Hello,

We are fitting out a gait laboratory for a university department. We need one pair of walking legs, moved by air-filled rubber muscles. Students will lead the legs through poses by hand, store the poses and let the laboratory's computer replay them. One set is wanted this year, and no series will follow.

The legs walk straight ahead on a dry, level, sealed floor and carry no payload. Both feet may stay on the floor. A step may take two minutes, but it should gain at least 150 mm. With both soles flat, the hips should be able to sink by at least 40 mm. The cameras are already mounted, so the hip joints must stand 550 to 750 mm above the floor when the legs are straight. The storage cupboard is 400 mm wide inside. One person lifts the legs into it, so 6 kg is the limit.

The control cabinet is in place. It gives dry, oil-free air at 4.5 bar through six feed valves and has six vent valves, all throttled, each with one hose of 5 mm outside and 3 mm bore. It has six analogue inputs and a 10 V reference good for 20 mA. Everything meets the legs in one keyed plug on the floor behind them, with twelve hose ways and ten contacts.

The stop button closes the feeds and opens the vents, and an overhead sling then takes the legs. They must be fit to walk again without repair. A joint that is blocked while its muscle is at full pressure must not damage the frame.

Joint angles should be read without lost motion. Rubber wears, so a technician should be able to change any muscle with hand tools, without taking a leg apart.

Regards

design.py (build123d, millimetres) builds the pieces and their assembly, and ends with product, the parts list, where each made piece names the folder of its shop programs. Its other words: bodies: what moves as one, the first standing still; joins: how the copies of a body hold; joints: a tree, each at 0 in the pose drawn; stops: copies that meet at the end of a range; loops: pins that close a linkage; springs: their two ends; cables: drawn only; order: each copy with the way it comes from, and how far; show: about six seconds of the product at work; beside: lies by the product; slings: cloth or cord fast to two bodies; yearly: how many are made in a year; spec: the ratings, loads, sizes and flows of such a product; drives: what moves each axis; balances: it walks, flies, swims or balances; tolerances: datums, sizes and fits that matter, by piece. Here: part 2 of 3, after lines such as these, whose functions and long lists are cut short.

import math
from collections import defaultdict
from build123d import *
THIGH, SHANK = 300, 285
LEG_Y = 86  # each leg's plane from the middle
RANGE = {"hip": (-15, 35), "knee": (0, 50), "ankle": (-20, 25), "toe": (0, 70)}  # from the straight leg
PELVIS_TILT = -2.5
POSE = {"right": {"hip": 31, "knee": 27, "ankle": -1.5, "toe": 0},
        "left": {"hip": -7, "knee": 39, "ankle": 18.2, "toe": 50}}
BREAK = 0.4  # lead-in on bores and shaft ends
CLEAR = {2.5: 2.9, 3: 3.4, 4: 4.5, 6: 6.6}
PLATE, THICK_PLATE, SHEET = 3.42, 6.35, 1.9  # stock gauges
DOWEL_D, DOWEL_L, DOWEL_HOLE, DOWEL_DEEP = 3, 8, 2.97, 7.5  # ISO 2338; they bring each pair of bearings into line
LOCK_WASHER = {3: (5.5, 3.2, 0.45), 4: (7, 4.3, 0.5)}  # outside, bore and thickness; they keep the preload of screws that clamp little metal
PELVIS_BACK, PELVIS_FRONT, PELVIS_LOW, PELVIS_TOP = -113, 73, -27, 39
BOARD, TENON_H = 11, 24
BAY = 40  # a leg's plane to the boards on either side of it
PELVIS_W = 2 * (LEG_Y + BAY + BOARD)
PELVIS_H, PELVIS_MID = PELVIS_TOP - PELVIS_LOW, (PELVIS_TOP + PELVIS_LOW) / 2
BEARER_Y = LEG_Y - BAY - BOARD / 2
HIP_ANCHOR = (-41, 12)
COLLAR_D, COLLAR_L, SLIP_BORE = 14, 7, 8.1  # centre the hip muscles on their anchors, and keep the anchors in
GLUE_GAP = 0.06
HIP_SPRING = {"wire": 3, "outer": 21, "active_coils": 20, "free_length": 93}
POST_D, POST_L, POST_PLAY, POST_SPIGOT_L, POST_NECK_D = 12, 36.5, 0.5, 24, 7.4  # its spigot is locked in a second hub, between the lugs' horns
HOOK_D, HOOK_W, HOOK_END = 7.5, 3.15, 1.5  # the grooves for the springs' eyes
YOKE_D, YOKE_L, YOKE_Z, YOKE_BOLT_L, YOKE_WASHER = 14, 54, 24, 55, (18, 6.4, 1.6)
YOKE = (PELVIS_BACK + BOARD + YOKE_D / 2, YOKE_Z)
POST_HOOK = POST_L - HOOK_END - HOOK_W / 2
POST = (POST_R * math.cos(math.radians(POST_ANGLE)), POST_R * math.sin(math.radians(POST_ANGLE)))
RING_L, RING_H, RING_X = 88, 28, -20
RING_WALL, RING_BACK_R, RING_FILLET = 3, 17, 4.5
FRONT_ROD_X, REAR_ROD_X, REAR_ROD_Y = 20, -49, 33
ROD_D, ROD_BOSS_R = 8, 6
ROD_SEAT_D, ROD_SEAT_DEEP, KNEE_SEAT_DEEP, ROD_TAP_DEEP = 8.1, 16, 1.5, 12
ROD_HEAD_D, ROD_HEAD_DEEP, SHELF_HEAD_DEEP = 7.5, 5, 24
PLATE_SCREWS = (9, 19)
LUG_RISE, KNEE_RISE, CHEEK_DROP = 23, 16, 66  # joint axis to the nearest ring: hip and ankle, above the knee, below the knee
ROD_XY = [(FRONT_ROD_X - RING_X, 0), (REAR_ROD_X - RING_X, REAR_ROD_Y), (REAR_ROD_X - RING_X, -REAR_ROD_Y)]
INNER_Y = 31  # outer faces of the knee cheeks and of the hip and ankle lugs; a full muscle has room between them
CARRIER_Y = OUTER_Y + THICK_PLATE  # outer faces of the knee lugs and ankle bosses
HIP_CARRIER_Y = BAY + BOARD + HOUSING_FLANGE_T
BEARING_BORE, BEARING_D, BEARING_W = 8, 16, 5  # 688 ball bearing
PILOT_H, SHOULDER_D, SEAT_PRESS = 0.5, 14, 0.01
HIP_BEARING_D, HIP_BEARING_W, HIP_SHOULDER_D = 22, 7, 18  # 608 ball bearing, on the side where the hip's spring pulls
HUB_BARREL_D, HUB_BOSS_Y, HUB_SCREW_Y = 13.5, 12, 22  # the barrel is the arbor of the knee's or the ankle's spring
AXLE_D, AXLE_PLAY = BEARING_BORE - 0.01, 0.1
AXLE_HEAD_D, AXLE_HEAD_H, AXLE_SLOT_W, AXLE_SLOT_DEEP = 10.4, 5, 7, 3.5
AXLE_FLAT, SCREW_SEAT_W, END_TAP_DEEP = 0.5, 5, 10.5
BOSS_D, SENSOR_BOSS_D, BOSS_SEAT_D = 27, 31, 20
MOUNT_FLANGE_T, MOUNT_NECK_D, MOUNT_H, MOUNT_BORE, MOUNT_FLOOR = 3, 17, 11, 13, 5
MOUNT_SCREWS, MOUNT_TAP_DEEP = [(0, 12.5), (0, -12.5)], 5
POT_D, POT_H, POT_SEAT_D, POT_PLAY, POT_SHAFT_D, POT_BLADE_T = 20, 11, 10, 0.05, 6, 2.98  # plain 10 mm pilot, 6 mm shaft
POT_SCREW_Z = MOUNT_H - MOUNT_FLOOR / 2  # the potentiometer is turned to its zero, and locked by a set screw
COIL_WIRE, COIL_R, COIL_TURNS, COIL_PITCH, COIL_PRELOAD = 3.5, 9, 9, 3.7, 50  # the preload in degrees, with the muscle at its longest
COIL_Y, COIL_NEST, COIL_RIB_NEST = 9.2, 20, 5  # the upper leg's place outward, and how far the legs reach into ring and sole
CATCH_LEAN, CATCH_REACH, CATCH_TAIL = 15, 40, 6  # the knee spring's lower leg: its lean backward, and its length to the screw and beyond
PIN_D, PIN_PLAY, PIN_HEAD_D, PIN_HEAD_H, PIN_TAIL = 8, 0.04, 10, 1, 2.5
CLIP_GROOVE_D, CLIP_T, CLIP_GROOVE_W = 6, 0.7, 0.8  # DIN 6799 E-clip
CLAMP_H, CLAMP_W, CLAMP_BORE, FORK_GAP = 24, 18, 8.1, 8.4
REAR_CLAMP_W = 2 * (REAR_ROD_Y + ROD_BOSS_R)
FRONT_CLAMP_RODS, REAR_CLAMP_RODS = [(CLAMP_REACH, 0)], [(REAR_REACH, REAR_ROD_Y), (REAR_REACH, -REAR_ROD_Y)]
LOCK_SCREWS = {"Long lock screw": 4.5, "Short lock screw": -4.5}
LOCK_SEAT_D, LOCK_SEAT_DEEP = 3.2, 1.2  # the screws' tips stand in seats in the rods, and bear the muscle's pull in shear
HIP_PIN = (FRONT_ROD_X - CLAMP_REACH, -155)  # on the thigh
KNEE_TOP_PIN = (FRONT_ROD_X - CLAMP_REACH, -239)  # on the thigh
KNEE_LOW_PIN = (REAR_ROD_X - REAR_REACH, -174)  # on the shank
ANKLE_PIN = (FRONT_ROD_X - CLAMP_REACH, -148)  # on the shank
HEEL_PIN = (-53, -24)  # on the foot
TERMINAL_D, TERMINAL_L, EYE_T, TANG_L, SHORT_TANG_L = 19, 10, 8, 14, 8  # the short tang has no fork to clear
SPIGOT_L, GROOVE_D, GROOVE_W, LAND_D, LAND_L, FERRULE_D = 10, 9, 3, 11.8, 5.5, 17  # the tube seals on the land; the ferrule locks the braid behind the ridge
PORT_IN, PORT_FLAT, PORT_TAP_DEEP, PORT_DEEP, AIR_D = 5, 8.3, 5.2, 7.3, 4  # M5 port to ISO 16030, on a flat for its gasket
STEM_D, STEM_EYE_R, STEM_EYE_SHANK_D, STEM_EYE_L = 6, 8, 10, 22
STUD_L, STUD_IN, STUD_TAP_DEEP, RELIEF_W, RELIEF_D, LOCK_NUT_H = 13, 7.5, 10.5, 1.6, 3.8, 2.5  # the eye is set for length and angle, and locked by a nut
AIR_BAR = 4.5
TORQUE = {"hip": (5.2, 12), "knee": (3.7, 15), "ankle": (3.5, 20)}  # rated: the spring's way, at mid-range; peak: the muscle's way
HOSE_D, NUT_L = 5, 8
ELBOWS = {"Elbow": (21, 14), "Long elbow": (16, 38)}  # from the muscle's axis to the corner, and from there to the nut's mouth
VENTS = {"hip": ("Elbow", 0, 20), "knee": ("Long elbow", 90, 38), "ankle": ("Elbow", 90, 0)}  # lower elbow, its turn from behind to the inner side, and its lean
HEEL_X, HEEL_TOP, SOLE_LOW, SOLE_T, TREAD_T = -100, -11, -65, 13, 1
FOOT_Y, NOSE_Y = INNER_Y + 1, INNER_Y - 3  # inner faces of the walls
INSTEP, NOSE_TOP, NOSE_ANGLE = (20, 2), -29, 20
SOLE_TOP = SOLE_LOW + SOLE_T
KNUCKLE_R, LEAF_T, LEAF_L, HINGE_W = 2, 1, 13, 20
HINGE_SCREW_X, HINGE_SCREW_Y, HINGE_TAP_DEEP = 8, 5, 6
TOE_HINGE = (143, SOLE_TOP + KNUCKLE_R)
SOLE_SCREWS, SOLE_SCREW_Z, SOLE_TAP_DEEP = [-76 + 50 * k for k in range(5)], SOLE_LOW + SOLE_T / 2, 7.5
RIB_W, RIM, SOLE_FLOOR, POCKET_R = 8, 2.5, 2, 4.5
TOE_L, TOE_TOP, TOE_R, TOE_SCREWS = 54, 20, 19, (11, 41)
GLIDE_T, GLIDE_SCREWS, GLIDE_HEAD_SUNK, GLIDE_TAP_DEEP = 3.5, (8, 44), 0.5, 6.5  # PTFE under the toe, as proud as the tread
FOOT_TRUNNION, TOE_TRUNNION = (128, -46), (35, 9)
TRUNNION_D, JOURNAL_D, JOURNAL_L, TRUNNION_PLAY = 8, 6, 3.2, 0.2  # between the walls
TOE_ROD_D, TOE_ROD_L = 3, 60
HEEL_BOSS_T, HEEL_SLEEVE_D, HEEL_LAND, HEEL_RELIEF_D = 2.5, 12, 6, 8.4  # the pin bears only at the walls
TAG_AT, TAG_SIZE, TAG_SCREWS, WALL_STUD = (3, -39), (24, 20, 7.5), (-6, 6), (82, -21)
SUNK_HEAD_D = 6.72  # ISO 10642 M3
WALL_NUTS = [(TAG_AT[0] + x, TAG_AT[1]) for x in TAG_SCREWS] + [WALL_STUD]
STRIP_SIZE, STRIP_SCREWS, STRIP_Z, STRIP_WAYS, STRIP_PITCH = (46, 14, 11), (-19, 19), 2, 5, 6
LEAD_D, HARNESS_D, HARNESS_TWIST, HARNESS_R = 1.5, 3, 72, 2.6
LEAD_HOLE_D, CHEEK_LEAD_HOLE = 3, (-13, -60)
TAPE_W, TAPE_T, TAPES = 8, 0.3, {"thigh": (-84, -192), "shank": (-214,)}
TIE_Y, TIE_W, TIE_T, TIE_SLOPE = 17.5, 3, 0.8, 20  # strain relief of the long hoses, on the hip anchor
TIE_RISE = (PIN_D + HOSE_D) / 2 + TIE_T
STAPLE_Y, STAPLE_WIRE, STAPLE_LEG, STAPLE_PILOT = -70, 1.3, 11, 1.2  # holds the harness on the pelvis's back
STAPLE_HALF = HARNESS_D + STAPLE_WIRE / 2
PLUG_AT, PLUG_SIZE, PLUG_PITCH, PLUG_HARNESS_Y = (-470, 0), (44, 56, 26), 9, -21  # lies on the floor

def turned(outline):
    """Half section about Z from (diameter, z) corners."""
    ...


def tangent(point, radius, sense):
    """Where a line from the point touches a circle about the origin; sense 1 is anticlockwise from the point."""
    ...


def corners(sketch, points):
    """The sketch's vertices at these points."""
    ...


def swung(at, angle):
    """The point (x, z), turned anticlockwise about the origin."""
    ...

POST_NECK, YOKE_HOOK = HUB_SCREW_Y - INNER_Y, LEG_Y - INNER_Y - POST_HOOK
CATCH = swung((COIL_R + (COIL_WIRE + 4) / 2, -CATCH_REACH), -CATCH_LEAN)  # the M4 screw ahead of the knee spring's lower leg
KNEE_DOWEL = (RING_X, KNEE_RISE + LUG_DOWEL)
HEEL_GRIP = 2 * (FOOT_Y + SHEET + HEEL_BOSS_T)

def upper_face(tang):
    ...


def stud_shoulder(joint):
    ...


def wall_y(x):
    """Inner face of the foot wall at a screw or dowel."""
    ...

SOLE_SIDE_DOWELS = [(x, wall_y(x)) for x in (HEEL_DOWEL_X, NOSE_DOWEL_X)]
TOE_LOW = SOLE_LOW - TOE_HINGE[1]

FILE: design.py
def toe_side():
    """Side view of a toe wall; its back meets the foot wall's nose at the end of the toe's range."""
    crest = (TOE_TOP * math.tan(math.radians(RANGE["toe"][1] - NOSE_ANGLE)), TOE_TOP)
    with BuildSketch() as side:
        with BuildLine():
            Polyline((0, 0), (0, TOE_LOW), (TOE_L, TOE_LOW), (TOE_L, TOE_TOP), crest, close=True)
        make_face()
        fillet(corners(side, [crest, (TOE_L, TOE_TOP)]), TOE_R)
        fillet(corners(side, [(TOE_L, TOE_LOW)]), 4)
    return side.sketch


def make_toe_wall():
    with BuildPart() as wall:
        extrude(toe_side(), SHEET, dir=(0, 0, 1))
        with Locations(TOE_TRUNNION):
            Hole(JOURNAL_D / 2)
        with Locations(*[(x, TOE_LOW + SOLE_T / 2) for x in TOE_SCREWS]):
            Hole(CLEAR[4] / 2)
    return wall.part


def trunnion_outline():
    d, shoulder = JOURNAL_D - 0.06, NOSE_Y - TRUNNION_PLAY
    upper = [(TRUNNION_D, shoulder), (d, shoulder), (d, shoulder + JOURNAL_L - BREAK), (d - 2 * BREAK, shoulder + JOURNAL_L)]
    return [(w, -z) for w, z in upper[::-1]] + upper


def make_trunnion(hole):
    outline = trunnion_outline()
    with BuildPart() as trunnion:
        revolve(turned([(0, outline[0][1]), *outline, (0, outline[-1][1])]), Axis.Z)
        with Locations(Plane.YZ):
            Hole(hole / 2)
    return trunnion.part


ROD_PRESS_HOLE, ROD_SLIDE_HOLE = TOE_ROD_D - 0.03, TOE_ROD_D + 0.1


def make_foot_trunnion():
    return make_trunnion(ROD_PRESS_HOLE)


def make_toe_trunnion():
    return make_trunnion(ROD_SLIDE_HOLE)


def heel_boss_outline():
    d, tip = HEEL_SLEEVE_D - GLUE_GAP, FORK_GAP / 2 - HEEL_GRIP / 2
    return ([(BOSS_D - 2 * BREAK, 0), (BOSS_D, -BREAK), (BOSS_D, -HEEL_BOSS_T), (d, -HEEL_BOSS_T), (d, tip + BREAK), (d - 2 * BREAK, tip)],
            [(HEEL_RELIEF_D, tip), (HEEL_RELIEF_D, -HEEL_LAND - 0.1), (PIN_D, -HEEL_LAND), (PIN_D, -BREAK), (PIN_D + 2 * BREAK, 0)])


def make_heel_boss():
    outside, inside = heel_boss_outline()
    with BuildPart() as boss:
        revolve(turned(outside + inside), Axis.Z)
    return boss.part


def make_tag_block():
    with BuildPart() as block:
        Box(*TAG_SIZE, align=(Align.CENTER, Align.CENTER, Align.MIN))
        with Locations(*[(x, 0, TAG_SIZE[2]) for x in TAG_SCREWS]):
            CounterSinkHole(CLEAR[3] / 2, SUNK_HEAD_D / 2, counter_sink_angle=90)
    return block.part


# ================================================================ bought parts
def make_screw(thread, length, head, key, key_deep):
    """head: (diameter, z) corners from the bearing face up; key: across the flats of its socket."""
    lead = 0.12 * thread
    top = head[-1][1]
    with BuildPart() as screw:
        revolve(turned([(0, -length), (thread - 2 * lead, -length), (thread, lead - length), *head, (0, top)]), Axis.Z)
        with BuildSketch(Plane.XY.offset(top)):
            RegularPolygon(key / 2, 6, major_radius=False)
        extrude(amount=-key_deep, mode=Mode.SUBTRACT)
    return screw.part


def make_cap_screw(thread, length):
    d, key = {2.5: (4.5, 2), 4: (7, 3)}[thread]
    return make_screw(thread, length, [(thread, 0), (d, 0), (d, 0.9 * thread), (0.9 * d, thread)], key, 0.55 * thread)


def make_button_screw(thread, length):
    d, h, key = 1.9 * thread, 0.55 * thread, {3: 2, 4: 2.5, 5: 3}[thread]
    return make_screw(thread, length, [(thread, 0), (d, 0), (d, 0.15 * h), (0.9 * d, 0.4 * h), (0.7 * d, 0.74 * h), (1.25 * key, h)], key, 0.6 * h)


def make_countersunk_screw(thread, length):
    return make_screw(thread, length, [(thread, -0.62 * thread), (2.24 * thread, 0)], {3: 2, 4: 2.5}[thread], 0.44 * thread)


def make_set_screw(thread):
    return make_screw(thread, thread, [(thread, 0)], thread / 2, 0.39 * thread)


def make_pan_screw(length):
    with BuildPart() as screw:
        revolve(turned([(0, -length), (2.3, -length), (3, 0.36 - length), (3, 0), (5.6, 0), (5.6, 1.1), (4.8, 1.9), (3.2, 2.4), (0, 2.4)]), Axis.Z)
        with BuildSketch(Plane.XY.offset(2.4)):
            Rectangle(3, 0.6)
            Rectangle(0.6, 3)
        extrude(amount=-1.4, mode=Mode.SUBTRACT)
    return screw.part


def make_wood_screw(length):
    with BuildPart() as screw:
        revolve(turned([(0, -length), (0.2, -length), (3, 3.6 - length), (3, -1.5), (6, 0), (0, 0)]), Axis.Z)
        Box(3, 0.6, 2, mode=Mode.SUBTRACT)
        Box(0.6, 3, 2, mode=Mode.SUBTRACT)
    return screw.part


def make_hex_bolt(thread, length, flats, head):
    lead = 0.12 * thread
    with BuildPart() as bolt:
        revolve(turned([(0, -length), (thread - 2 * lead, -length), (thread, lead - length), (thread, 0), (0, 0)]), Axis.Z)
        with BuildSketch():
            RegularPolygon(flats / 2, 6, major_radius=False)
        extrude(amount=head)
    return bolt.part


def make_nut(thread, flats, height):
    with BuildPart() as nut:
        with BuildSketch():
            RegularPolygon(flats / 2, 6, major_radius=False)
            Circle(thread / 2, mode=Mode.SUBTRACT)
        extrude(amount=height)
    return nut.part


def make_grommet():
    """Its groove lies from z = 0 to the plate's thickness."""
    bore, rim = LEAD_D + 0.3, LEAD_HOLE_D + 1.5
    with BuildPart() as grommet:
        revolve(turned([(bore, -0.4), (rim, -0.4), (rim, 0), (LEAD_HOLE_D, 0), (LEAD_HOLE_D, PLATE), (rim, PLATE), (rim, PLATE + 0.4), (bore, PLATE + 0.4)]), Axis.Z)
    return grommet.part


def make_dowel(diameter, length):
    lead = diameter / 10
    with BuildPart() as dowel:
        revolve(turned([(0, 0), (diameter - 2 * lead, 0), (diameter, lead), (diameter, length - lead), (diameter - 2 * lead, length), (0, length)]), Axis.Z)
    return dowel.part


def make_e_clip():
    with BuildPart() as clip:
        with BuildSketch():
            Circle(6)
            Circle(CLIP_GROOVE_D / 2, mode=Mode.SUBTRACT)
            Polygon((0, -2.55), (2, -2.55), (7, -3.4), (7, 3.4), (2, 2.55), (0, 2.55), align=None, mode=Mode.SUBTRACT)
        extrude(amount=CLIP_T)
    return clip.part


def make_elbow(reach, rise):
    """M5 swivel elbow with a union nut for 5 x 3 hose; the stud points along +x from its gasket, the hose leaves along +z."""
    corner = PORT_FLAT - reach
    with BuildPart() as elbow:
        with BuildSketch(Plane.YZ):
            Circle(5 / 2)
        extrude(amount=4)
        with BuildSketch(Plane.YZ):
            RegularPolygon(4, 6, major_radius=False)
        extrude(amount=-3)
        with BuildSketch(Plane.YZ):
            Circle(6.5 / 2)
        extrude(amount=corner)
        with Locations((corner, 0, 0)):
            Sphere(4)
            Cylinder(3.6, rise - NUT_L, align=(Align.CENTER, Align.CENTER, Align.MIN))
        with BuildSketch(Plane.XY.offset(rise)):
            with Locations((corner, 0)):
                RegularPolygon(4, 6, major_radius=False, rotation=30)
        extrude(amount=-NUT_L)
        with Locations((corner, 0, rise)):
            CounterBoreHole(1.5, HOSE_D / 2, 6, rise + 1.5)
        with Locations(Plane.YZ.offset(4)):
            Hole(1.25, 4 - corner)
    return elbow.part


def make_potentiometer():
    """The pilot's shoulder is z = 0; the three tags point along +x."""
    pilot = POT_SEAT_D - POT_PLAY
    with BuildPart() as pot:
        revolve(turned([(POT_SHAFT_D + 0.1, -MOUNT_FLOOR), (pilot, -MOUNT_FLOOR), (pilot, 0), (POT_D, 0), (POT_D, POT_H - 1), (POT_D - 2, POT_H), (POT_SHAFT_D + 0.1, POT_H),
                        (POT_SHAFT_D + 0.1, POT_H - 2), (POT_D - 6, POT_H - 2), (POT_D - 6, POT_H - 4), (POT_SHAFT_D + 0.1, POT_H - 4)]), Axis.Z)
        with Locations(*[(POT_D / 2, y, POT_H / 2) for y in (-2.5, 0, 2.5)]):
            Box(7, 1.5, 0.5)
    return pot.part


def make_potentiometer_shaft():
    blade = AXLE_HEAD_H - PILOT_H - AXLE_SLOT_DEEP + 0.5 - MOUNT_H
    with BuildPart() as shaft:
        revolve(turned([(0, blade), (POT_SHAFT_D, blade), (POT_SHAFT_D, POT_H - 3.8), (POT_D - 7, POT_H - 3.8), (POT_D - 7, POT_H - 2.2),
                        (POT_SHAFT_D, POT_H - 2.2), (POT_SHAFT_D, POT_H + 0.5), (0, POT_H + 0.5)]), Axis.Z)
        with BuildSketch(Plane.XY.offset(blade)):
            with GridLocations(0, POT_BLADE_T + 4, 1, 2):
                Rectangle(8, 4)
        extrude(amount=AXLE_SLOT_DEEP, mode=Mode.SUBTRACT)
        chamfer(shaft.edges().filter_by(Axis.X).group_by(Axis.Z)[0], BREAK)
    return shaft.part


def make_hinge_leaf(middle):
    """One leaf of the toe's butt hinge about Y, lying toward +x: the middle knuckle, or the two outer ones and the pin."""
    third = HINGE_W / 3
    with BuildPart() as leaf:
        with Locations((KNUCKLE_R + 0.2, 0, -KNUCKLE_R)):
            Box(LEAF_L - KNUCKLE_R - 0.2, HINGE_W, LEAF_T, align=(Align.MIN, Align.CENTER, Align.MIN))
        for y in [0] if middle else [-third, third]:
            with BuildSketch(Plane.XZ.offset(y)):
                Circle(KNUCKLE_R)
                with Locations((0, -KNUCKLE_R)):
                    Rectangle(2 * KNUCKLE_R, LEAF_T, align=(Align.MIN, Align.MIN))
            extrude(amount=third / 2 - 0.1 * middle, both=True)
        with Locations(Plane.XZ):
            Hole(1.02) if middle else Cylinder(1, HINGE_W)
        with Locations((HINGE_SCREW_X, HINGE_SCREW_Y), (HINGE_SCREW_X, -HINGE_SCREW_Y)):
            Hole(CLEAR[3] / 2)
    return leaf.part


def make_terminal_strip():
    with BuildPart() as strip:
        length, width, height = STRIP_SIZE
        Box(length, width, 5, align=(Align.CENTER, Align.CENTER, Align.MIN))
        Box(length - 16, width, height, align=(Align.CENTER, Align.CENTER, Align.MIN))
        with Locations(*[(x, 0, 5) for x in STRIP_SCREWS]):
            CounterSinkHole(CLEAR[3] / 2, 3, counter_sink_angle=90)
        with Locations((0, 0, height)):
            with GridLocations(STRIP_PITCH, 7, STRIP_WAYS, 2):
                Hole(1.7, 3)
    return strip.part


def make_lead_tape():
    """Turns of tape round a rod and the leads that lie along its +y side."""
    with BuildPart() as tape:
        for grow, mode in ((TAPE_T, Mode.ADD), (0, Mode.SUBTRACT)):
            with BuildSketch():
                Circle(ROD_D / 2 + grow)
                with Locations((0, ROD_D / 2)):
                    RectangleRounded(3 * LEAD_D + 0.6 + 2 * grow, 2 * LEAD_D + 0.6 + 2 * grow, 1)
            extrude(amount=TAPE_W / 2, both=True, mode=mode)
    return tape.part


def make_hose_tie():
    with BuildPart() as tie:
        for grow, mode in ((TIE_T, Mode.ADD), (0, Mode.SUBTRACT)):
            with BuildSketch(Plane.XZ):
                Circle((PIN_D - PIN_PLAY) / 2 + grow)
            extrude(amount=HOSE_D + 0.2 + TIE_T, both=True, mode=mode)
            with BuildSketch(Plane.YZ):
                with Locations((0, TIE_RISE)):
                    RectangleRounded(2 * HOSE_D + 0.4 + 2 * grow, HOSE_D + 0.2 + 2 * grow + 0.2 * (grow > 0), 1)
            extrude(amount=TIE_W / 2, both=True, mode=mode)
    return tie.part


def make_harness_staple():
    """Its legs go into the wood below z = 0."""
    half = STAPLE_HALF
    with BuildPart() as staple:
        with BuildLine():
            FilletPolyline((0, -half, -STAPLE_LEG), (0, -half, half), (0, half, half), (0, half, -STAPLE_LEG), radius=HARNESS_D / 2)
        with BuildSketch(Plane((0, -half, -STAPLE_LEG))):
            Circle(STAPLE_WIRE / 2)
        sweep()
    return staple.part


def make_service_plug():
    with BuildPart() as plug:
        Box(*PLUG_SIZE, align=(Align.CENTER, Align.CENTER, Align.MIN))
        fillet(plug.edges().filter_by(Axis.Z), 6)
        with Locations((0, 0, PLUG_SIZE[2])):
            with GridLocations(PLUG_PITCH, PLUG_PITCH, 4, 3):
                CounterBoreHole(1.5, HOSE_D / 2, 10)
            with Locations((0, PLUG_HARNESS_Y)):
                Hole(HARNESS_R + HARNESS_D / 2, 10)
        with Locations((PLUG_SIZE[0] / 2, 0, 0)):
            Box(4, 5, 20, mode=Mode.SUBTRACT)
    return plug.part


# ================================================================ where the pieces go
PLACES, BODIES = defaultdict(list), defaultdict(list)
JOINS, JOINTS, LOOPS, STOPS, SPRINGS, SLINGS, DRIVES, FLOWS, CABLES = [], [], [], [], [], [], [], [], []
FITTED, MUSCLES = {}, {}  # lengths of the straight springs as they sit, and of the muscles between their ferrules
FLAT = Rot(90, 0, 0)  # a plate drawn in XY stands in a link's XZ plane, its z toward -y
UPRIGHT = Rot(0, -90, 0)  # turns a set screw that points ahead upward, to the open top of the pelvis
UP, DOWN, AHEAD = (0, 0, 1), (0, 0, -1), (1, 0, 0)


def put(piece, body, place):
    PLACES[piece].append(place)
    BODIES[body].append(name := f"{piece}-{len(PLACES[piece])}")
    return name


def last(piece):
    return f"{piece}-{len(PLACES[piece])}"


def swing(angle):
    """Turns a hanging link ahead by the angle."""
    return Rot(0, -angle, 0)


def across(side, y=0, at=(0, 0)):
    """A frame at (x, z) in a link, y out from its plane, with its own z pointing out to that side."""
    return Pos(at[0], side * y, at[1]) * Rot(-90 * side, 0, 0)


def point(frame, x=0, y=0, z=0):
    return [round(v, 3) for v in (frame * Pos(x, y, z)).position]


def way(frame, direction):
    return [round(v, 5) for v in ((frame * Pos(*direction)).position - frame.position).normalized()]


def step(copies, frame, direction, travel):
    return {"put": [copies] if isinstance(copies, str) else list(copies), "from": way(frame, direction), "travel": travel}


def path(copy, *moves):
    """A way in of several straight moves, each (frame, direction, length), from the copy's place outward."""
    return {"put": [copy], "path": [[round(v * length, 3) for v in way(frame, direction)] for frame, direction, length in moves]}


def group(name, steps):
    return {"group": name, "steps": steps}


def locked(piece, thread, seats, travel):
    """Screws or nuts with a lock washer under each; seats: (body, frame on the face that is clamped), all facing one way."""
    washers = [put(f"Lock washer M{thread}", body, seat) for body, seat in seats]
    screws = [put(piece, body, seat * Pos(0, 0, LOCK_WASHER[thread][2])) for body, seat in seats]
    return [step(names, seats[0][1], UP, travel) for names in (washers, screws)]


def link_frames(leg):
    """Thigh, shank, foot and toe of a leg, in the pelvis's frame."""
    pose = POSE[leg]
    thigh = Pos(0, -LEG_Y if leg == "right" else LEG_Y, 0) * swing(pose["hip"])
    shank = thigh * Pos(0, 0, -THIGH) * swing(-pose["knee"])
    foot = shank * Pos(0, 0, -SHANK) * swing(pose["ankle"])
    return {"thigh": thigh, "shank": shank, "foot": foot, "toe": foot * Pos(TOE_HINGE[0], 0, TOE_HINGE[1]) * swing(pose["toe"])}


PELVIS = Pos(0, 0, TREAD_T - SOLE_LOW - (swing(PELVIS_TILT) * link_frames("right")["foot"]).position.Z) * swing(PELVIS_TILT)
FRAMES = {"pelvis": PELVIS, **{f"{leg} {link}": PELVIS * frame for leg in POSE for link, frame in link_frames(leg).items()}}
OUT = {"right": -1, "left": 1}


def hinge(name, on, moves, at, sense=-1, **more):
    JOINTS.append({"name": name, "type": "hinge", "on": on, "moves": moves, "at": point(at), "axis": [0, sense, 0], **more})


def travel(leg, joint):
    return [end - POSE[leg][joint] for end in RANGE[joint]]


def bearing(outer_body, inner_body, frame, side, carrier_y, carrier, kind="Bearing"):
    """A bearing, pressed into its carrier from outside."""
    place = frame * across(side, carrier_y - PILOT_H - (BEARING_W if kind == "Bearing" else HIP_BEARING_W))
    rings = [put(f"{kind} outer ring", outer_body, place), put(f"{kind} inner ring", inner_body, place)]
    JOINS.append([rings[0], carrier, "press"])
    return step(rings, frame, (0, side, 0), 12)


def bearings(outer_body, inner_body, frame, carriers):
    """Both bearings of an ankle: the left one, then the right."""
    return [bearing(outer_body, inner_body, frame, side, CARRIER_Y, carrier) for side, carrier in zip((1, -1), carriers)]


HOUSINGS = {}


def build_pelvis():
    ends = [put(piece, "pelvis", PELVIS * Pos(x, 0, PELVIS_MID) * Plane(origin=(0, 0, 0), x_dir=(0, inward, 0), z_dir=(inward, 0, 0)).location)
            for piece, x, inward in (("Pelvis back", PELVIS_BACK, 1), ("Pelvis front", PELVIS_FRONT, -1))]
    for leg, out in OUT.items():
        FRAMES[f"{leg} strip"] = PLACES["Pelvis back"][0] * Pos(out * LEG_Y, STRIP_Z, BOARD)
    strips = [put("Terminal strip", "pelvis", FRAMES[f"{leg} strip"]) for leg in OUT]
    strip_screws = [put("Strip screw", "pelvis", FRAMES[f"{leg} strip"] * Pos(x, 0, 5)) for leg in OUT for x in STRIP_SCREWS]
    bearers = [put("Hip bearer", "pelvis", PELVIS * Pos(0, side * BEARER_Y + BOARD / 2, 0) * FLAT) for side in (-1, 1)]
    sides = [put("Pelvis side", "pelvis", PELVIS * Pos(0, side * (PELVIS_W - BOARD) / 2 + BOARD / 2, 0) * FLAT) for side in (-1, 1)]
    JOINS.extend([[board, end, "glue"] for board in bearers + sides for end in ends])
    steps = [{"put": [ends[0]]}, step(strips, PELVIS, AHEAD, 20), step(strip_screws, PELVIS, AHEAD, 20),
             step(bearers, PELVIS, AHEAD, 20), step(ends[1], PELVIS, AHEAD, 20), step(sides[0], PELVIS, (0, -1, 0), 20), step(sides[1], PELVIS, (0, 1, 0), 20)]
    for k, (leg, out) in enumerate(OUT.items()):
        hip = PELVIS * Pos(0, out * LEG_Y, 0)
        HOUSINGS[leg], inner = put("Hip housing", "pelvis", hip * across(out, HIP_CARRIER_Y)), put("Inner hip housing", "pelvis", hip * across(-out, HIP_CARRIER_Y))
        JOINS.extend([[HOUSINGS[leg], sides[k], "glue"], [inner, bearers[k], "glue"]])
        steps += [step(HOUSINGS[leg], hip, (0, out, 0), 20), step(inner, hip, (0, -out, 0), 20), bearing("pelvis", f"{leg} thigh", hip, -out, HIP_CARRIER_Y, inner, "Hip bearing")]
    return steps


def plate_screws(body, ring_at, inner_y, side):
    return step([put("Plate screw", body, ring_at * across(side, inner_y + RING_WALL, (0, z))) for z in PLATE_SCREWS], ring_at, (0, side, 0), 14)


def nest(inner_y):
    """x of a spring's upper tip from the joint axis: it lies in the fillet between the ring's wall and the front rod's boss."""
    middle = RING_X + RING_L / 2 - inner_y - RING_WALL  # of the ring's round front
    gap, to_wall, to_rod = FRONT_ROD_X - middle, inner_y - RING_FILLET, ROD_BOSS_R + RING_FILLET
    return middle + (gap ** 2 + to_wall ** 2 - to_rod ** 2) / (2 * gap) + RING_FILLET - COIL_WIRE / 2


def coil_path(leg, joint):
    """A knee's or an ankle's spring in the link above, about the joint axis: its wire's four corners from the upper tip to the lower one,
    the degrees that it is wound through, and how many of them are load."""
    if joint == "knee":
        load = POSE[leg][joint] - RANGE[joint][0]
        tips = (nest(CARRIER_Y), KNEE_RISE + COIL_NEST), swung((COIL_R, -CATCH_REACH - CATCH_TAIL), -CATCH_LEAN - POSE[leg][joint])
    else:
        load = RANGE[joint][1] - POSE[leg][joint]
        tips = (nest(INNER_Y), LUG_RISE + COIL_NEST), swung((SOLE_SCREWS[2] - (RIB_W + COIL_WIRE) / 2, SOLE_TOP - COIL_RIB_NEST), POSE[leg][joint])
    roots = tangent(tips[0], COIL_R, -1), tangent(tips[1], COIL_R, 1)
    wound = 360 * COIL_TURNS + math.degrees(math.atan2(*roots[0][::-1]) - math.atan2(*roots[1][::-1]))
    ys = [OUT[leg] * y for y in (COIL_Y, COIL_Y - COIL_PITCH * wound / 360) for _ in range(2)]
    return [Vector(x, y, z) for (x, z), y in zip((tips[0], *roots, tips[1]), ys)], wound, COIL_PRELOAD + load


def joint_spring(leg, joint, upper_body, lower_body, axis):
    coil, wire = put(f"{leg.title()} {joint} spring", f"{leg} shank", axis), coil_path(leg, joint)[0]
    SPRINGS.append({"copy": coil, "from": [upper_body, point(axis, *wire[0])], "to": [lower_body, point(axis, *wire[-1])]})
    return coil


def inner_plates(leg, pieces, body, axis, ring_at, outward, hubs, coil=None):
    """The outer and the inner plate, pressed on to their hubs, set into the ring and screwed. A spring goes on to the hub before the inner plate."""
    inward = (0, -OUT[leg], 0)
    plates = [put(piece, body, axis * Pos(0, y * OUT[leg] * way(axis, (0, 1, 0))[1] + PLATE / 2, 0) * FLAT) for piece, y in zip(pieces, (INNER_Y - PLATE / 2, PLATE / 2 - INNER_Y))]
    JOINS.extend([plate, hub, "press"] for plate in plates for hub in hubs)
    name = f"{body} {pieces[0].lower()}s"
    return [group(name, [{"put": [plates[0]]}, step(hubs, PELVIS, inward, 10), *([step(coil, PELVIS, inward, 45)] if coil else []), step(plates[1], PELVIS, inward, 10)]),
            step("@" + name, axis, outward, 45), *(plate_screws(body, ring_at, INNER_Y, side) for side in (1, -1))]


def clamp(piece, body, pin_at, rods):
    """A clamp slid up the rods, and its lock screws; rods: where they pass, from the pin."""
    frame = FRAMES[body] * Pos(pin_at[0], 0, pin_at[1])
    name = put(piece, body, frame)
    screws = [put(screw, body, frame * Pos(x + ROD_D / 2 - LOCK_SEAT_DEEP + length, y, z) * Rot(0, 90, 0))
              for x, y in rods for (screw, z), length in zip(LOCK_SCREWS.items(), (16, 10))]
    return [step(name, frame, DOWN, 150), step(screws, frame, AHEAD, 10)]


def knee_lug(leg, side, knee_at, ring_at):
    """Dowel and bearing are pressed into the lug while it lies on the anvil. It then goes up into the ring and outward, the dowel into the ring's wall."""
    body, hand = f"{leg} thigh", "Left" if side > 0 else "Right"
    lug = put(f"{hand} knee lug", body, knee_at * Pos(0, side * CARRIER_Y, 0) * FLAT)
    dowel = put("Dowel", body, knee_at * across(side, CARRIER_Y + RING_WALL - DOWEL_L, KNEE_DOWEL))
    JOINS.append([dowel, lug, "press"])
    name, outward = f"{body} {hand.lower()} lug", (0, side, 0)
    return [group(name, [{"put": [lug]}, step(dowel, knee_at, outward, 12), bearing(body, f"{leg} shank", knee_at, side, CARRIER_Y, lug)]),
            path("@" + name, (knee_at, outward, -RING_WALL - 2), (knee_at, DOWN, 35)), plate_screws(body, ring_at, CARRIER_Y, side)]

def build_link(leg, link):
    """A thigh or a shank: two rings on three rods, its clamps, and the plates of both its joints."""
    body, thigh = f"{leg} {link}", link == "thigh"
    frame = FRAMES[body]
    length, drop, rise = (THIGH, LUG_RISE, KNEE_RISE) if thigh else (SHANK, CHEEK_DROP, LUG_RISE)
    upper, lower, far = frame * Pos(RING_X, 0, -drop) * Rot(180, 0, 0), frame * Pos(RING_X, 0, rise - length), frame * Pos(0, 0, -length)
    rods = ["Thigh front rod", "Thigh rear rod", "Thigh rear rod"] if thigh else ["Shank rod", "Shank rear rod", "Shank rear rod"]

    def rod_screws(ring_at, knee=False):
        plain, shelves = (ROD_XY[:1], ROD_XY[1:]) if knee else (ROD_XY, [])
        screws = step([put("Rod screw", body, ring_at * Pos(x, y, ROD_HEAD_DEEP) * Rot(180, 0, 0)) for x, y in plain], ring_at, DOWN, 25)
        seats = [(body, ring_at * Pos(x, y, SHELF_HEAD_DEEP) * Rot(180, 0, 0)) for x, y in shelves]
        return [screws, *(locked("Shelf screw", 4, seats, 25) if knee else [])]

    rods = [put(rod, body, upper * Pos(x, y, RING_H - ROD_SEAT_DEEP)) for rod, (x, y) in zip(rods, ROD_XY)]
    steps = [{"put": [put("Ring" if thigh else "Open ring", body, upper)]}, step(rods, frame, DOWN, 25), *rod_screws(upper)]
    for z in TAPES[link]:
        tape = put("Lead tape", body, frame * Pos(REAR_ROD_X, OUT[leg] * REAR_ROD_Y, z) * Rot(0, 0, 90 - 90 * OUT[leg]))
        JOINS.append([tape, rods[-1 if leg == "left" else 1], "glue"])
    if thigh:
        steps += clamp("Front clamp", body, HIP_PIN, FRONT_CLAMP_RODS) + clamp("Front clamp", body, KNEE_TOP_PIN, FRONT_CLAMP_RODS)
    else:
        steps += clamp("Front clamp", body, ANKLE_PIN, FRONT_CLAMP_RODS) + clamp("Rear clamp", body, KNEE_LOW_PIN, REAR_CLAMP_RODS)
    steps += [step(put("Knee ring" if thigh else "Ring", body, lower), frame, DOWN, 25), *rod_screws(lower, thigh)]
    if thigh:
        hubs = [put("Hub", body, frame * Pos(x, 0, z) * UPRIGHT * across(side)) for (x, z), side in (((0, 0), OUT[leg]), (POST, -OUT[leg]))]
        steps += [*inner_plates(leg, ["Hip lug"] * 2, body, frame * Rot(180, 0, 0), upper, DOWN, hubs), *knee_lug(leg, -1, far, lower), *knee_lug(leg, 1, far, lower)]
    else:
        hubs = [put("Hub", body, at * across(OUT[leg])) for at in (frame, far)]
        knee_coil = joint_spring(leg, "knee", f"{leg} thigh", body, FRAMES[f"{leg} thigh"] * Pos(0, 0, -THIGH))
        steps += [*inner_plates(leg, ["Cheek", "Inner cheek"], body, frame, upper, UP, hubs[:1], knee_coil),
                  *inner_plates(leg, ["Lug"] * 2, body, far, lower, DOWN, hubs[1:], joint_spring(leg, "ankle", body, f"{leg} foot", far)),
                  step(put("Grommet", body, frame * across(OUT[leg], INNER_Y - PLATE, CHEEK_LEAD_HOLE)), frame, (0, OUT[leg], 0), 8)]
    return group(body, steps)


def aim(start, end):
    """A frame at start whose -z points at end, and the distance between them."""
    line = end.position - start.position
    return Pos(start.position) * swing(math.degrees(math.atan2(line.X, -line.Z))), line.length


def build_foot(leg):
    body, toe, out = f"{leg} foot", f"{leg} toe", OUT[leg]
    foot_at, toe_at = FRAMES[body], FRAMES[toe]
    knuckle = foot_at * Pos(TOE_HINGE[0], 0, TOE_HINGE[1]) * Rot(0, 0, 180)
    sole, block = put("Sole", body, foot_at), put("Toe block", toe, toe_at)
    glide_at = toe_at * Pos(0, 0, TOE_LOW - TREAD_T)
    tread, glide = put("Sole tread", body, foot_at * Pos(0, 0, SOLE_LOW - TREAD_T)), put("Toe glide", toe, glide_at)
    glide_screws = [put("Glide screw", toe, glide_at * Pos(x, 0, GLIDE_HEAD_SUNK) * Rot(180, 0, 0)) for x in GLIDE_SCREWS]
    JOINS.append([tread, sole, "glue"])
    leaves = [put("Hinge leaf", body, knuckle), put("Hinge middle leaf", toe, toe_at)]
    leaf_screws = [[put("Hinge screw", owner, at * Pos(HINGE_SCREW_X, y, LEAF_T - KNUCKLE_R)) for y in (HINGE_SCREW_Y, -HINGE_SCREW_Y)] for owner, at in ((body, knuckle), (toe, toe_at))]
    steps = [{"put": [sole]}, step(tread, foot_at, DOWN, 10), step(leaves, foot_at, UP, 15), step(leaf_screws[0], foot_at, UP, 10),
             step(block, toe_at, DOWN, 20), step(leaf_screws[1], toe_at, UP, 10), step(glide, toe_at, DOWN, 10), step(glide_screws, toe_at, DOWN, 10)]

    # The toe's spring sits on a rod between two trunnions.
    strut, slider, spring = f"{leg} toe strut", f"{leg} toe slider", f"{leg.title()} toe spring"
    far = toe_at * Pos(TOE_TRUNNION[0], 0, TOE_TRUNNION[1])
    line, length = aim(foot_at * Pos(FOOT_TRUNNION[0], 0, FOOT_TRUNNION[1]), far)
    along = line * Rot(180, 0, 0)
    FITTED[spring] = length - TRUNNION_D
    near_pin, far_pin = put("Foot trunnion", strut, line * Rot(0, 90, 0) * FLAT), put("Toe trunnion", slider, line * Pos(0, 0, -length) * Rot(0, 90, 0) * FLAT)
    rod, coil = put("Toe spring rod", strut, along * Pos(0, 0, -TRUNNION_D / 2)), put(spring, strut, along * Pos(0, 0, TRUNNION_D / 2))
    JOINS.append([rod, near_pin, "press"])
    SPRINGS.append({"copy": coil, "from": [strut, point(along, z=TRUNNION_D / 2)], "to": [slider, point(along, z=length - TRUNNION_D / 2)]})
    hinge(f"{leg} toe", body, toe, toe_at, range=travel(leg, "toe"), holds_by="load")  # the floor lifts it against its spring
    hinge(f"{leg} toe strut swing", body, strut, line)
    JOINTS.append({"name": f"{leg} toe strut stroke", "type": "slide", "on": strut, "moves": slider, "at": point(far), "axis": way(line, DOWN)})
    LOOPS.append({"between": [slider, toe], "at": point(far), "axis": [0, 1, 0]})
    steps += [group(strut, [{"put": [near_pin]}, step(rod, along, UP, 15), step(coil, along, UP, 60), step(far_pin, along, UP, 25)]), step("@" + strut, foot_at, UP, 40)]

    carriers = []
    for side in (1, -1):
        wall = put(f"{leg.title()} {'outer' if side == out else 'inner'} wall", body, foot_at)
        bosses = [put("Sensor boss" if side == out else "Ankle boss", body, foot_at * across(side, CARRIER_Y)), put("Heel boss", body, foot_at * across(side, HEEL_GRIP / 2, HEEL_PIN))]
        JOINS.extend([boss, wall, "glue"] for boss in bosses)
        carriers.append(bosses[0])
        toe_wall = put("Toe wall", toe, toe_at * Pos(0, side * (NOSE_Y + SHEET / 2) + SHEET / 2, 0) * FLAT)
        seats = [(body, foot_at * across(side, wall_y(x) + SHEET, (x, SOLE_SCREW_Z))) for x in SOLE_SCREWS]
        seats += [(toe, toe_at * across(side, NOSE_Y + SHEET, (x, TOE_LOW + SOLE_T / 2))) for x in TOE_SCREWS]
        dowels = [put("Dowel", body, foot_at * across(side, y + SHEET - DOWEL_L, (x, SOLE_SCREW_Z))) for x, y in SOLE_SIDE_DOWELS]
        JOINS.extend([dowel, sole, "press"] for dowel in dowels)
        steps += [step(dowels, foot_at, (0, side, 0), 12), step(wall, foot_at, (0, side, 0), 30), step(toe_wall, foot_at, (0, side, 0), 10), *locked("Sole screw", 4, seats, 12), step(bosses, foot_at, (0, side, 0), 30)]
    STOPS.extend([{"joint": f"{leg} toe", "at": travel(leg, "toe")[0], "between": [block, sole]}, {"joint": f"{leg} toe", "at": travel(leg, "toe")[1], "between": [toe_wall, wall]}])
    tag_at = foot_at * across(out, FOOT_Y + SHEET, TAG_AT)
    small = [put("Tag screw", body, tag_at * Pos(x, 0, TAG_SIZE[2])) for x in TAG_SCREWS] + [put("Hinge screw", body, foot_at * across(out, FOOT_Y + SHEET, WALL_STUD))]
    inside = [(body, foot_at * across(out, FOOT_Y, at) * Rot(180, 0, 0)) for at in WALL_NUTS]
    steps += [step(put("Tag block", body, tag_at), tag_at, UP, 10), step(small, tag_at, UP, 20), *locked("Wall nut", 3, inside, 8), *bearings(body, f"{leg} shank", foot_at, carriers)]
    return group(body, steps)


def build_muscle(leg, joint, upper_body, top, lower_body, low):
    """A muscle between its two pins: the upper terminal swings on the top pin, and the lower one moves toward it as the tube fills.
    The ferrules are crimped with both terminals lying in a jig, which sets their ports and eyes."""
    name, out = f"{leg} {joint} muscle", OUT[leg]
    upper, lower, title = f"{name} top", f"{name} end", f"{leg.title()} {joint}"
    top_at, low_at = FRAMES[upper_body] * top, FRAMES[lower_body] * low
    (line, length), tang = aim(top_at, low_at), SHORT_TANG_L if joint == "hip" else TANG_L
    tail_l = upper_face(SHORT_TANG_L) if joint == "ankle" else STUD_L - STUD_IN + STEM_EYE_L - stud_shoulder(joint)
    MUSCLES[title] = span = length - upper_face(tang) - tail_l
    face, end, eye_at = line * Pos(0, 0, -upper_face(tang)), line * Pos(0, 0, tail_l - length), line * Pos(0, 0, -length) * Rot(180, 0, 0)
    FRAMES[upper], (elbow, turn, lean) = line, VENTS[joint]
    head = put("Hip terminal" if joint == "hip" else "Upper terminal", upper, line)
    tube, braid = (put(f"{title} {layer}", upper, face * Pos(0, 0, -span / 2)) for layer in ("tube", "braid"))
    ferrules = [put("Ferrule", upper, face), put("Ferrule", lower, end * Rot(180, 0, 0))]
    if joint == "ankle":
        tail, eye = put("Heel terminal", lower, eye_at * Rot(0, 0, 90 + 90 * out)), []
    else:
        tail = put("Lower terminal" if joint == "hip" else "Knee terminal", lower, end * Rot(0, 0, out * turn))
        eye = [step(put("Lock nut", lower, eye_at * Pos(0, 0, -STEM_EYE_L - LOCK_NUT_H)), line, DOWN, 12), step(put("Stem eye", lower, eye_at), line, DOWN, 10)]
    fill, vent = face * Pos(0, 0, SPIGOT_L + PORT_IN), end * Pos(0, 0, -SPIGOT_L - PORT_IN) * Rot(0, 0, out * turn) * Rot(-out * lean, 0, 0)
    elbows = []
    for port, piece, body, at in (("fill", "Elbow", upper, fill), ("vent", elbow, lower, vent)):
        elbows.append(step(put(piece, body, at * Pos(-PORT_FLAT, 0, 0)), at, (-1, 0, 0), 8))
        FRAMES[f"{name} {port}"] = at * Pos(-ELBOWS[piece][0], 0, ELBOWS[piece][1])
    JOINS.extend([layer, terminal, "crimp"] for layer in (tube, braid) for terminal in (head, tail))
    JOINS.extend([ferrule, braid, "crimp"] for ferrule in ferrules)
    SLINGS.extend([[tube, upper, lower], [braid, upper, lower]])
    hinge(f"{name} swing", upper_body, upper, line)
    JOINTS.append({"name": f"{name} stroke", "type": "slide", "on": upper, "moves": lower, "at": point(end), "axis": way(line, DOWN)})  # its pull keeps it straight
    LOOPS.append({"between": [lower, lower_body], "at": point(low_at), "axis": [0, 1, 0]})
    DRIVES.append({"joint": f"{leg} {joint}", "by": [tube, tail], "rated": TORQUE[joint][0], "peak": TORQUE[joint][1], "speed": 5})
    FLOWS.append({"of": "air", "bar": AIR_BAR, "in": point(fill, -3), "out": point(vent, -3), "bore": 2})
    return group(name, [{"put": [head]}, step(tube, line, DOWN, 15), step(tail, line, DOWN, 15), {"put": [braid], "in_place": "threaded"}, {"put": ferrules, "along": braid}, *eye, *elbows])


def collar(frame, rod_d):
    """A collar that stands on the frame, and its set screw, which comes from the frame's +x."""
    return put("Collar", "pelvis", frame), put("Collar screw", "pelvis", frame * Pos(rod_d / 2 + 3, 0, COLLAR_L / 2) * Rot(0, 90, 0))


def hub_screw(body, frame, side, seat):
    """A hub's set screw, which comes from the frame's +x; seat: where its tip bears."""
    return step(put("Hub screw", body, frame * Pos(seat + 4, side * HUB_SCREW_Y, 0) * Rot(0, 90, 0)), frame, AHEAD, 6)


def build_hip_springs():
    """Each post goes in from between the bearers, through its slot, the lower one first."""
    yoke_at, posts, coils = PELVIS * Pos(YOKE[0], 0, YOKE[1]), [], []
    for leg in ("left", "right"):
        thigh, name, inward = f"{leg} thigh", f"{leg.title()} hip spring", -OUT[leg]
        hub_at = FRAMES[thigh] * Pos(POST[0], 0, POST[1]) * UPRIGHT
        post_at = hub_at * across(inward, INNER_Y)
        line, length = aim(yoke_at * Pos(0, OUT[leg] * YOKE_HOOK, 0), post_at * Pos(0, 0, POST_HOOK))
        FITTED[name] = length + HOOK_D + HIP_SPRING["wire"]
        coils.append(put(name, "pelvis", line * Pos(0, 0, (HOOK_D + HIP_SPRING["wire"]) / 2) * Rot(180, 0, 0)))
        SPRINGS.append({"copy": coils[-1], "from": ["pelvis", point(line, z=HOOK_D / 2)], "to": [thigh, point(line, z=-length - HOOK_D / 2)]})
        posts += [path(put("Spring post", thigh, post_at), (post_at, UP, 47), (PELVIS, UP, 60)), hub_screw(thigh, hub_at, inward, POST_NECK_D / 2)]
    seat = PELVIS * Pos(PELVIS_BACK, 0, YOKE_Z) * Rot(0, -90, 0)
    return [*posts, step(put("Spring yoke", "pelvis", yoke_at * across(1)), PELVIS, UP, 30), step(coils, PELVIS, UP, 50),
            step(put("Yoke washer", "pelvis", seat), seat, UP, 10), step(put("Yoke bolt", "pelvis", seat * Pos(0, 0, YOKE_WASHER[2])), seat, UP, YOKE_BOLT_L + 5)]


def pin(piece, body, at, grip):
    """A muscle's pin and its clip."""
    frame = FRAMES[body] * across(-1, grip / 2, at)
    name, clip = put(piece, body, frame), put("E-clip", body, frame * Pos(0, 0, -grip - 0.15 - CLIP_T))
    JOINS.append([clip, name, "snap"])
    return [step(name, frame, UP, max(grip, REAR_CLAMP_W) + 5), step(clip, frame, (-1, 0, 0), 12)]


def build_joint(leg, joint, outer_body, inner_body, outer_at, inner_at, carrier_y, tags):
    """The axle, locked in the inner link's hub, and the potentiometer on the outer link; tags: the way its tags point.
    The potentiometer is set into its mount first, so that its blade is seen into the coupling in the axle's slot."""
    out, name = OUT[leg], f"{leg} {joint} sensor"
    mount_at = outer_at * across(out, carrier_y)
    FRAMES[name] = pot_at = mount_at * Pos(0, 0, MOUNT_H) * Rot(0, 0, -out * tags)
    axle = step(put("Hip axle" if joint == "hip" else "Axle", inner_body, inner_at * across(out)), mount_at, UP, 2 * carrier_y + 5)
    if joint == "hip":
        steps = [step(put("Hip spacer", inner_body, inner_at * across(out, INNER_Y)), mount_at, UP, 25), bearing(outer_body, inner_body, outer_at, out, carrier_y, HOUSINGS[leg]), axle]
    else:
        steps = [axle, step(put("Axle screw", inner_body, inner_at * across(-out, carrier_y - PILOT_H + AXLE_PLAY)), mount_at, DOWN, 12)]
    coupling = put("Flexible coupling", inner_body, inner_at * across(out, carrier_y - PILOT_H + AXLE_HEAD_H - AXLE_SLOT_DEEP))
    mount = put("Sensor mount", outer_body, mount_at)
    pot = [put("Potentiometer", outer_body, pot_at), put("Potentiometer shaft", inner_body, inner_at * across(out, carrier_y + MOUNT_H))]
    set_screw = put("Sensor screw", outer_body, mount_at * Pos((POT_SEAT_D - POT_PLAY) / 2 + 3, 0, POT_SCREW_Z) * Rot(0, 90, 0))
    screws = [put("Mount screw", outer_body, mount_at * Pos(x, y, MOUNT_FLANGE_T)) for x, y in MOUNT_SCREWS]
    return [*steps, hub_screw(inner_body, inner_at, out, AXLE_D / 2 - AXLE_FLAT), step(coupling, mount_at, UP, 8),
            group(name, [{"put": [mount]}, step(pot, mount_at, UP, 15), step(set_screw, mount_at, AHEAD, 6)]), step("@" + name, mount_at, UP, 12), step(screws, mount_at, UP, 15)]


def build_leg(leg):
    thigh, shank, foot = (f"{leg} {link}" for link in ("thigh", "shank", "foot"))
    hip_at, knee_at, ankle_at = PELVIS * Pos(0, OUT[leg] * LEG_Y, 0), FRAMES[thigh] * Pos(0, 0, -THIGH), FRAMES[shank] * Pos(0, 0, -SHANK)
    hinge(f"{leg} hip", "pelvis", thigh, hip_at, range=travel(leg, "hip"))
    hinge(f"{leg} knee", thigh, shank, knee_at, 1, range=travel(leg, "knee"))
    hinge(f"{leg} ankle", shank, foot, ankle_at, range=travel(leg, "ankle"))

    def at(xz, y=0):
        return Pos(xz[0], y, xz[1])

    def muscle(joint):
        return f"@{leg} {joint} muscle", FRAMES[f"{leg} {joint} muscle top"]

    steps = [build_link(leg, "thigh"), step("@" + thigh, FRAMES[thigh], DOWN, 80), *build_joint(leg, "hip", "pelvis", thigh, hip_at, FRAMES[thigh] * UPRIGHT, HIP_CARRIER_Y, 0),
             build_muscle(leg, "hip", "pelvis", at(HIP_ANCHOR, OUT[leg] * LEG_Y), thigh, at(HIP_PIN)), step(*muscle("hip"), UP, 240), *pin("Clamp pin", thigh, HIP_PIN, CLAMP_W)]
    anchor_at = hip_at * at(HIP_ANCHOR)
    anchor = put("Hip anchor", "pelvis", anchor_at * across(OUT[leg]))
    seats = (1, FORK_GAP / 2), (-1, FORK_GAP / 2), (OUT[leg], BAY - COLLAR_L)
    collars, collar_screws = zip(*(collar(anchor_at * UPRIGHT * across(side, y), PIN_D - PIN_PLAY) for side, y in seats))
    JOINS.extend([put("Hose tie", "pelvis", anchor_at * Pos(0, side * TIE_Y, 0) * swing(-TIE_SLOPE)), anchor, "tie"] for side in (1, -1))
    steps += [step(collars, hip_at, UP, 40), step(anchor, hip_at, (0, OUT[leg], 0), 2 * (BAY + BOARD)), step(collar_screws, hip_at, UP, 6)]
    steps += [step(put(piece, "pelvis", anchor_at * across(OUT[leg], BAY + BOARD + lift)), hip_at, (0, OUT[leg], 0), 14) for piece, lift in (("Anchor washer", 0), ("Anchor bolt", 1))]

    steps += [build_link(leg, "shank"), step("@" + shank, FRAMES[shank], DOWN, 60), *build_joint(leg, "knee", thigh, shank, knee_at, FRAMES[shank], CARRIER_Y, -135),
              step(put("Catch screw", shank, FRAMES[shank] * across(-OUT[leg], INNER_Y, CATCH)), hip_at, (0, -OUT[leg], 0), 14),
              build_muscle(leg, "knee", thigh, at(KNEE_TOP_PIN), shank, at(KNEE_LOW_PIN)), step(*muscle("knee"), (-1, 0, 0), 130),
              *pin("Clamp pin", thigh, KNEE_TOP_PIN, CLAMP_W), *pin("Clamp pin", shank, KNEE_LOW_PIN, CLAMP_W),
              build_muscle(leg, "ankle", shank, at(ANKLE_PIN), foot, at(HEEL_PIN))]
    STOPS.append({"joint": f"{leg} knee", "at": travel(leg, "knee")[0], "between": [last("Cheek"), last("Knee ring")]})
    name, line = muscle("ankle")
    steps += [path(name, (line, DOWN, 14), (FRAMES[shank], DOWN, 30), (line, DOWN, 70), (FRAMES[shank], DOWN, 90)), *pin("Clamp pin", shank, ANKLE_PIN, CLAMP_W),
              build_foot(leg), step("@" + foot, FRAMES[foot], DOWN, 70),
              *build_joint(leg, "ankle", foot, shank, FRAMES[foot], ankle_at, CARRIER_Y, 195), *pin("Heel pin", foot, HEEL_PIN, HEEL_GRIP)]
    return steps


FRAMES["plug"], FRAMES["staple"] = Pos(*PLUG_AT), PELVIS * Pos(PELVIS_BACK + BOARD / 2, STAPLE_Y, PELVIS_TOP)
ORDER = build_pelvis() + build_leg("right") + build_leg("left") + build_hip_springs()
JOINS.append([put("Harness staple", "pelvis", FRAMES["staple"]), "Pelvis back-1", "press"])
PLACES["Service plug"].append(FRAMES["plug"])  # it is no part of a link: it lies on the floor, and only its hoses and the harness hold it
ORDER += [{"put": [name for names in BODIES.values() for name in names if name.startswith(("Lead tape", "Hose tie"))], "in_place": "wound"},
          step("Harness staple-1", PELVIS, UP, 20), step("Service plug-1", FRAMES["plug"], UP, 30)]


# ================================================================ hoses and leads
# The hoses rise from the plug as one bundle: (x, z, spread) of its middle, in the pelvis's frame.
BUNDLE = [(-424, -480, 7), (-388, -420, 6), (-349, -390, 6), (-297, -354, 8), (-256, -302, 8.5), (-239, -235, 9.5), (-239, -158, 10), (-239, -90, 7.5)]
# From there each hose arches to the top of the pelvis on its own: (row in the bundle, points).
ARCHES = {
    "right": {"knee fill": (2, [(-232, -12, -20), (-216, -35, 22), (-185, -60, 52), (-119, -90, 69)]),
              "ankle fill": (3, [(-222, -14, -25), (-200, -40, 18), (-168, -68, 46), (-117, -99, 59)]),
              "knee vent": (1, [(-236, -12, -28), (-206, -34, 16), (-168, -54, 42), (-122, -69, 51)]),
              "ankle vent": (0, [(-252, -10, -45), (-256, -20, 5), (-226, -32, 41), (-178, -44, 45), (-120, -60, 51)]),
              "hip fill": (2, [(-228, -6, -32), (-196, -40, 14), (-160, -68, 37), (-112, -86, 47)]),
              "hip vent": (1, [(-238, -6, -36), (-204, -48, 6), (-162, -88, 34), (-112, -110, 45)])},
    "left": {"knee fill": (1, [(-242, 12, -15), (-224, 38, 30), (-196, 62, 66), (-140, 90, 88)]),
             "ankle fill": (0, [(-246, 14, -20), (-228, 40, 20), (-196, 68, 56), (-140, 98, 81)]),
             "knee vent": (2, [(-230, 12, -22), (-204, 34, 24), (-174, 54, 55), (-130, 69, 73)]),
             "ankle vent": (0, [(-240, 8, -40), (-218, 26, 2), (-184, 45, 46), (-130, 61, 70)]),
             "hip fill": (3, [(-226, 12, -30), (-204, 42, 14), (-172, 68, 38), (-112, 86, 52)]),
             "hip vent": (3, [(-224, 6, -42), (-208, 48, 3), (-176, 88, 32), (-112, 110, 46)])},
}
# The four long hoses pass through the ties on the hip anchor: y outward.
TIED = {name: side * (TIE_Y + way * (HOSE_D / 2 + 0.05)) for name, side, way in (("knee fill", 1, -1), ("ankle fill", 1, 1), ("knee vent", -1, -1), ("ankle vent", -1, 1))}
# From there they stand off the hip's hub in a loop, which the thigh draws in as it swings back: (link, x, z)
HIP_LOOP = [("pelvis", -28, 17), ("thigh", 3, 23), ("thigh", 19, 10), ("thigh", 21, -6)]
# Then each runs down the leg to its elbow, ahead of the muscles or in a ring's rear corner: (link, x, y outward, z).
# The long vent hoses wave from side to side, with the slack that their elbows take as the muscles lengthen
RUNS = {
    "hip fill": [],
    "hip vent": [("pelvis", -72, 24, 18), ("thigh", -56, 22, -20), ("thigh", -54, 22, -52)],
    "knee fill": [("thigh", -4, 10, -41), ("thigh", 8, 18, -96), ("thigh", 0, 16, -160), ("thigh", -6, 3, -199)],
    "ankle fill": [("thigh", -4, 19, -41), ("thigh", 10, 27, -96), ("thigh", 7, 24, -172), ("thigh", 4, 20, -236),
                   ("thigh", -6, 22, -275), ("shank", -13, 22, -7), ("shank", -10, 17, -53), ("shank", -13, 6, -96)],
    "knee vent": [("thigh", -6, -13, -38), ("thigh", -1, -35, -107), ("thigh", -18, -8, -165), ("thigh", -28, 11, -202), ("thigh", -42, -5, -242), ("thigh", -55, -14, -263)],
    "ankle vent": [("thigh", -6, -20, -41), ("thigh", 7, -34, -95), ("thigh", -10, -14, -169), ("thigh", -7, -23, -252),
                   ("shank", -14, -23, -7), ("shank", -20, -2, -55), ("shank", -33, -5, -105), ("shank", -35, -28, -165), ("shank", -42, -16, -227)],
}
LEAD_Y = REAR_ROD_Y + (ROD_D + LEAD_D) / 2 + 0.1
GROMMET_YS = (INNER_Y + 7, INNER_Y, INNER_Y - PLATE - 0.8)
SENSOR_RUNS = {  # from each potentiometer to where its lead joins the thigh's outer rear rod
    "hip": [("pelvis", 29, 61, 1), ("pelvis", 37, 56, -22), ("pelvis", 41, 54, -62), ("thigh", -12, 53, -104), ("thigh", -27, 50, -126), ("thigh", -42, 44, -124), ("thigh", REAR_ROD_X + LEAD_D, LEAD_Y, -106)],
    "knee": [("thigh", -26, 51, -312), ("thigh", -44, 48, -309), ("thigh", -47, 45, -288), ("thigh", -48, 43, -258), ("thigh", REAR_ROD_X, LEAD_Y, -228), ("thigh", REAR_ROD_X, LEAD_Y, -192)],
    "ankle": [("foot", -25, 53, -4), ("foot", -33, 51, 12), ("shank", -40, 47, -252), ("shank", -47, 43, -233), *[("shank", REAR_ROD_X, LEAD_Y, TAPES["shank"][0] + z / 2) for z in (-TAPE_W, TAPE_W)],
              ("shank", -43, 37, -200), ("shank", -38, 28, -189), ("shank", -38, 28, -166), ("shank", -38, 26, -115), ("shank", -24, 18, -82), ("shank", -15, 17, -63),
              *[("shank", CHEEK_LEAD_HOLE[0], y, CHEEK_LEAD_HOLE[1]) for y in GROMMET_YS[:0:-1]], ("shank", -13, 42, -59), ("shank", -14, 51, -42), ("shank", -18, 42, -31), ("shank", -39, 42, -33),
              ("thigh", -50, 45, -286), ("thigh", -51, 43, -258), ("thigh", REAR_ROD_X - LEAD_D, LEAD_Y, -228), ("thigh", REAR_ROD_X - LEAD_D, LEAD_Y, -192)],
}
# Below its terminal strip, a leg's three leads lie side by side in a loop, which the thigh draws out as it swings forward: (x, y outward, z)
LEAD_LOOPS, LEAD_PITCH = {"right": [(-82, -8, -26)], "left": [(-89, -8, -14), (-77, -25, 6)]}, 2
HARNESS = [(-126, -70, 39), (-142, -70, 29), (-157, -70, -3), (-175, -70, -47), (-201, -70, -99), (-228, -70, -142), (-258, -70, -180), (-298, -68, -224), (-336, -62, -276),
           (-388, -45, -370), (-430, -28, -470)]


def station(body, frame, at, direction=None):
    return body, (frame * Pos(*at)).position, direction and Vector(way(frame, direction))


def on_leg(leg, link, x, y, z):
    if link == "pelvis":
        return station(link, PELVIS, (x, OUT[leg] * (LEG_Y + y), z))
    return station(f"{leg} {link}", FRAMES[f"{leg} {link}"], (x, OUT[leg] * y, z))


def lay(diameter, finish, stations):
    """A hose or lead through its stations; where one gives no direction, it runs smoothly on to the next."""
    through = []
    for k, (body, at, direction) in enumerate(stations):
        direction = direction or ((at - stations[k - 1][1]).normalized() + (stations[k + 1][1] - at).normalized()).normalized()
        through.append([body, [round(v, 2) for v in at], [round(v, 3) for v in direction]])
    CABLES.append({"d": diameter, "finish": finish, "through": through})


def lay_hoses():
    layers = defaultdict(lambda: [1, 0, -1])
    for leg in ("left", "right"):
        for name, (row, arch) in ARCHES[leg].items():
            layer, (joint, port) = layers[row].pop(0), name.split()
            stations = [station("pelvis", FRAMES["plug"], ((row - 1.5) * PLUG_PITCH, layer * PLUG_PITCH, PLUG_SIZE[2] + z), UP) for z in (-8, 20)]
            for before, (x, z, spread), after in zip([BUNDLE[0], *BUNDLE], BUNDLE, [*BUNDLE[1:], BUNDLE[-1]]):
                aside = Vector(after[1] - before[1], 0, before[0] - after[0]).normalized() * (row - 1.5 + layer / 4) * spread
                stations.append(station("pelvis", PELVIS, (x + aside.X, layer * 1.2 * HOSE_D, z + aside.Z)))
            stations += [station("pelvis", PELVIS, at) for at in arch]
            if name in TIED:
                tie = PELVIS * Pos(HIP_ANCHOR[0], OUT[leg] * (LEG_Y + TIED[name]), HIP_ANCHOR[1]) * swing(-TIE_SLOPE)
                stations += [on_leg(leg, "pelvis", -72, TIED[name], 48), station("pelvis", tie, (0, 0, TIE_RISE), AHEAD)]
                stations += [on_leg(leg, link, x, TIED[name], z) for link, x, z in HIP_LOOP]
            stations += [on_leg(leg, *at) for at in RUNS[name]]
            owner = f"{leg} {joint} muscle {'top' if port == 'fill' else 'end'}"
            lay(HOSE_D, "black rubber", stations + [station(owner, FRAMES[f"{leg} {joint} muscle {port}"], (0, 0, z), DOWN) for z in (4, -5)])


def lay_leads(leg):
    strip = FRAMES[f"{leg} strip"]
    for k, (joint, owner) in enumerate((("ankle", f"{leg} foot"), ("knee", f"{leg} thigh"), ("hip", "pelvis"))):
        x = REAR_ROD_X + (k - 1) * LEAD_D
        rise = [*[("thigh", x, LEAD_Y, TAPES["thigh"][0] + z) for z in (-TAPE_W, TAPE_W)], ("thigh", x - 12, 36, -58), ("thigh", -69, 24 + k * LEAD_PITCH, -38)]
        rise += [("pelvis", *(v + k * LEAD_PITCH for v in at)) for at in LEAD_LOOPS[leg]]
        lay(LEAD_D, "white plastic", [station(owner, FRAMES[f"{leg} {joint} sensor"], (POT_D / 2 + 3.5, 0, POT_H / 2), AHEAD), *(on_leg(leg, *at) for at in SENSOR_RUNS[joint] + rise),
                                           station("pelvis", strip, (OUT[leg] * k * STRIP_PITCH, -3.5, STRIP_SIZE[2] - 1), DOWN)])
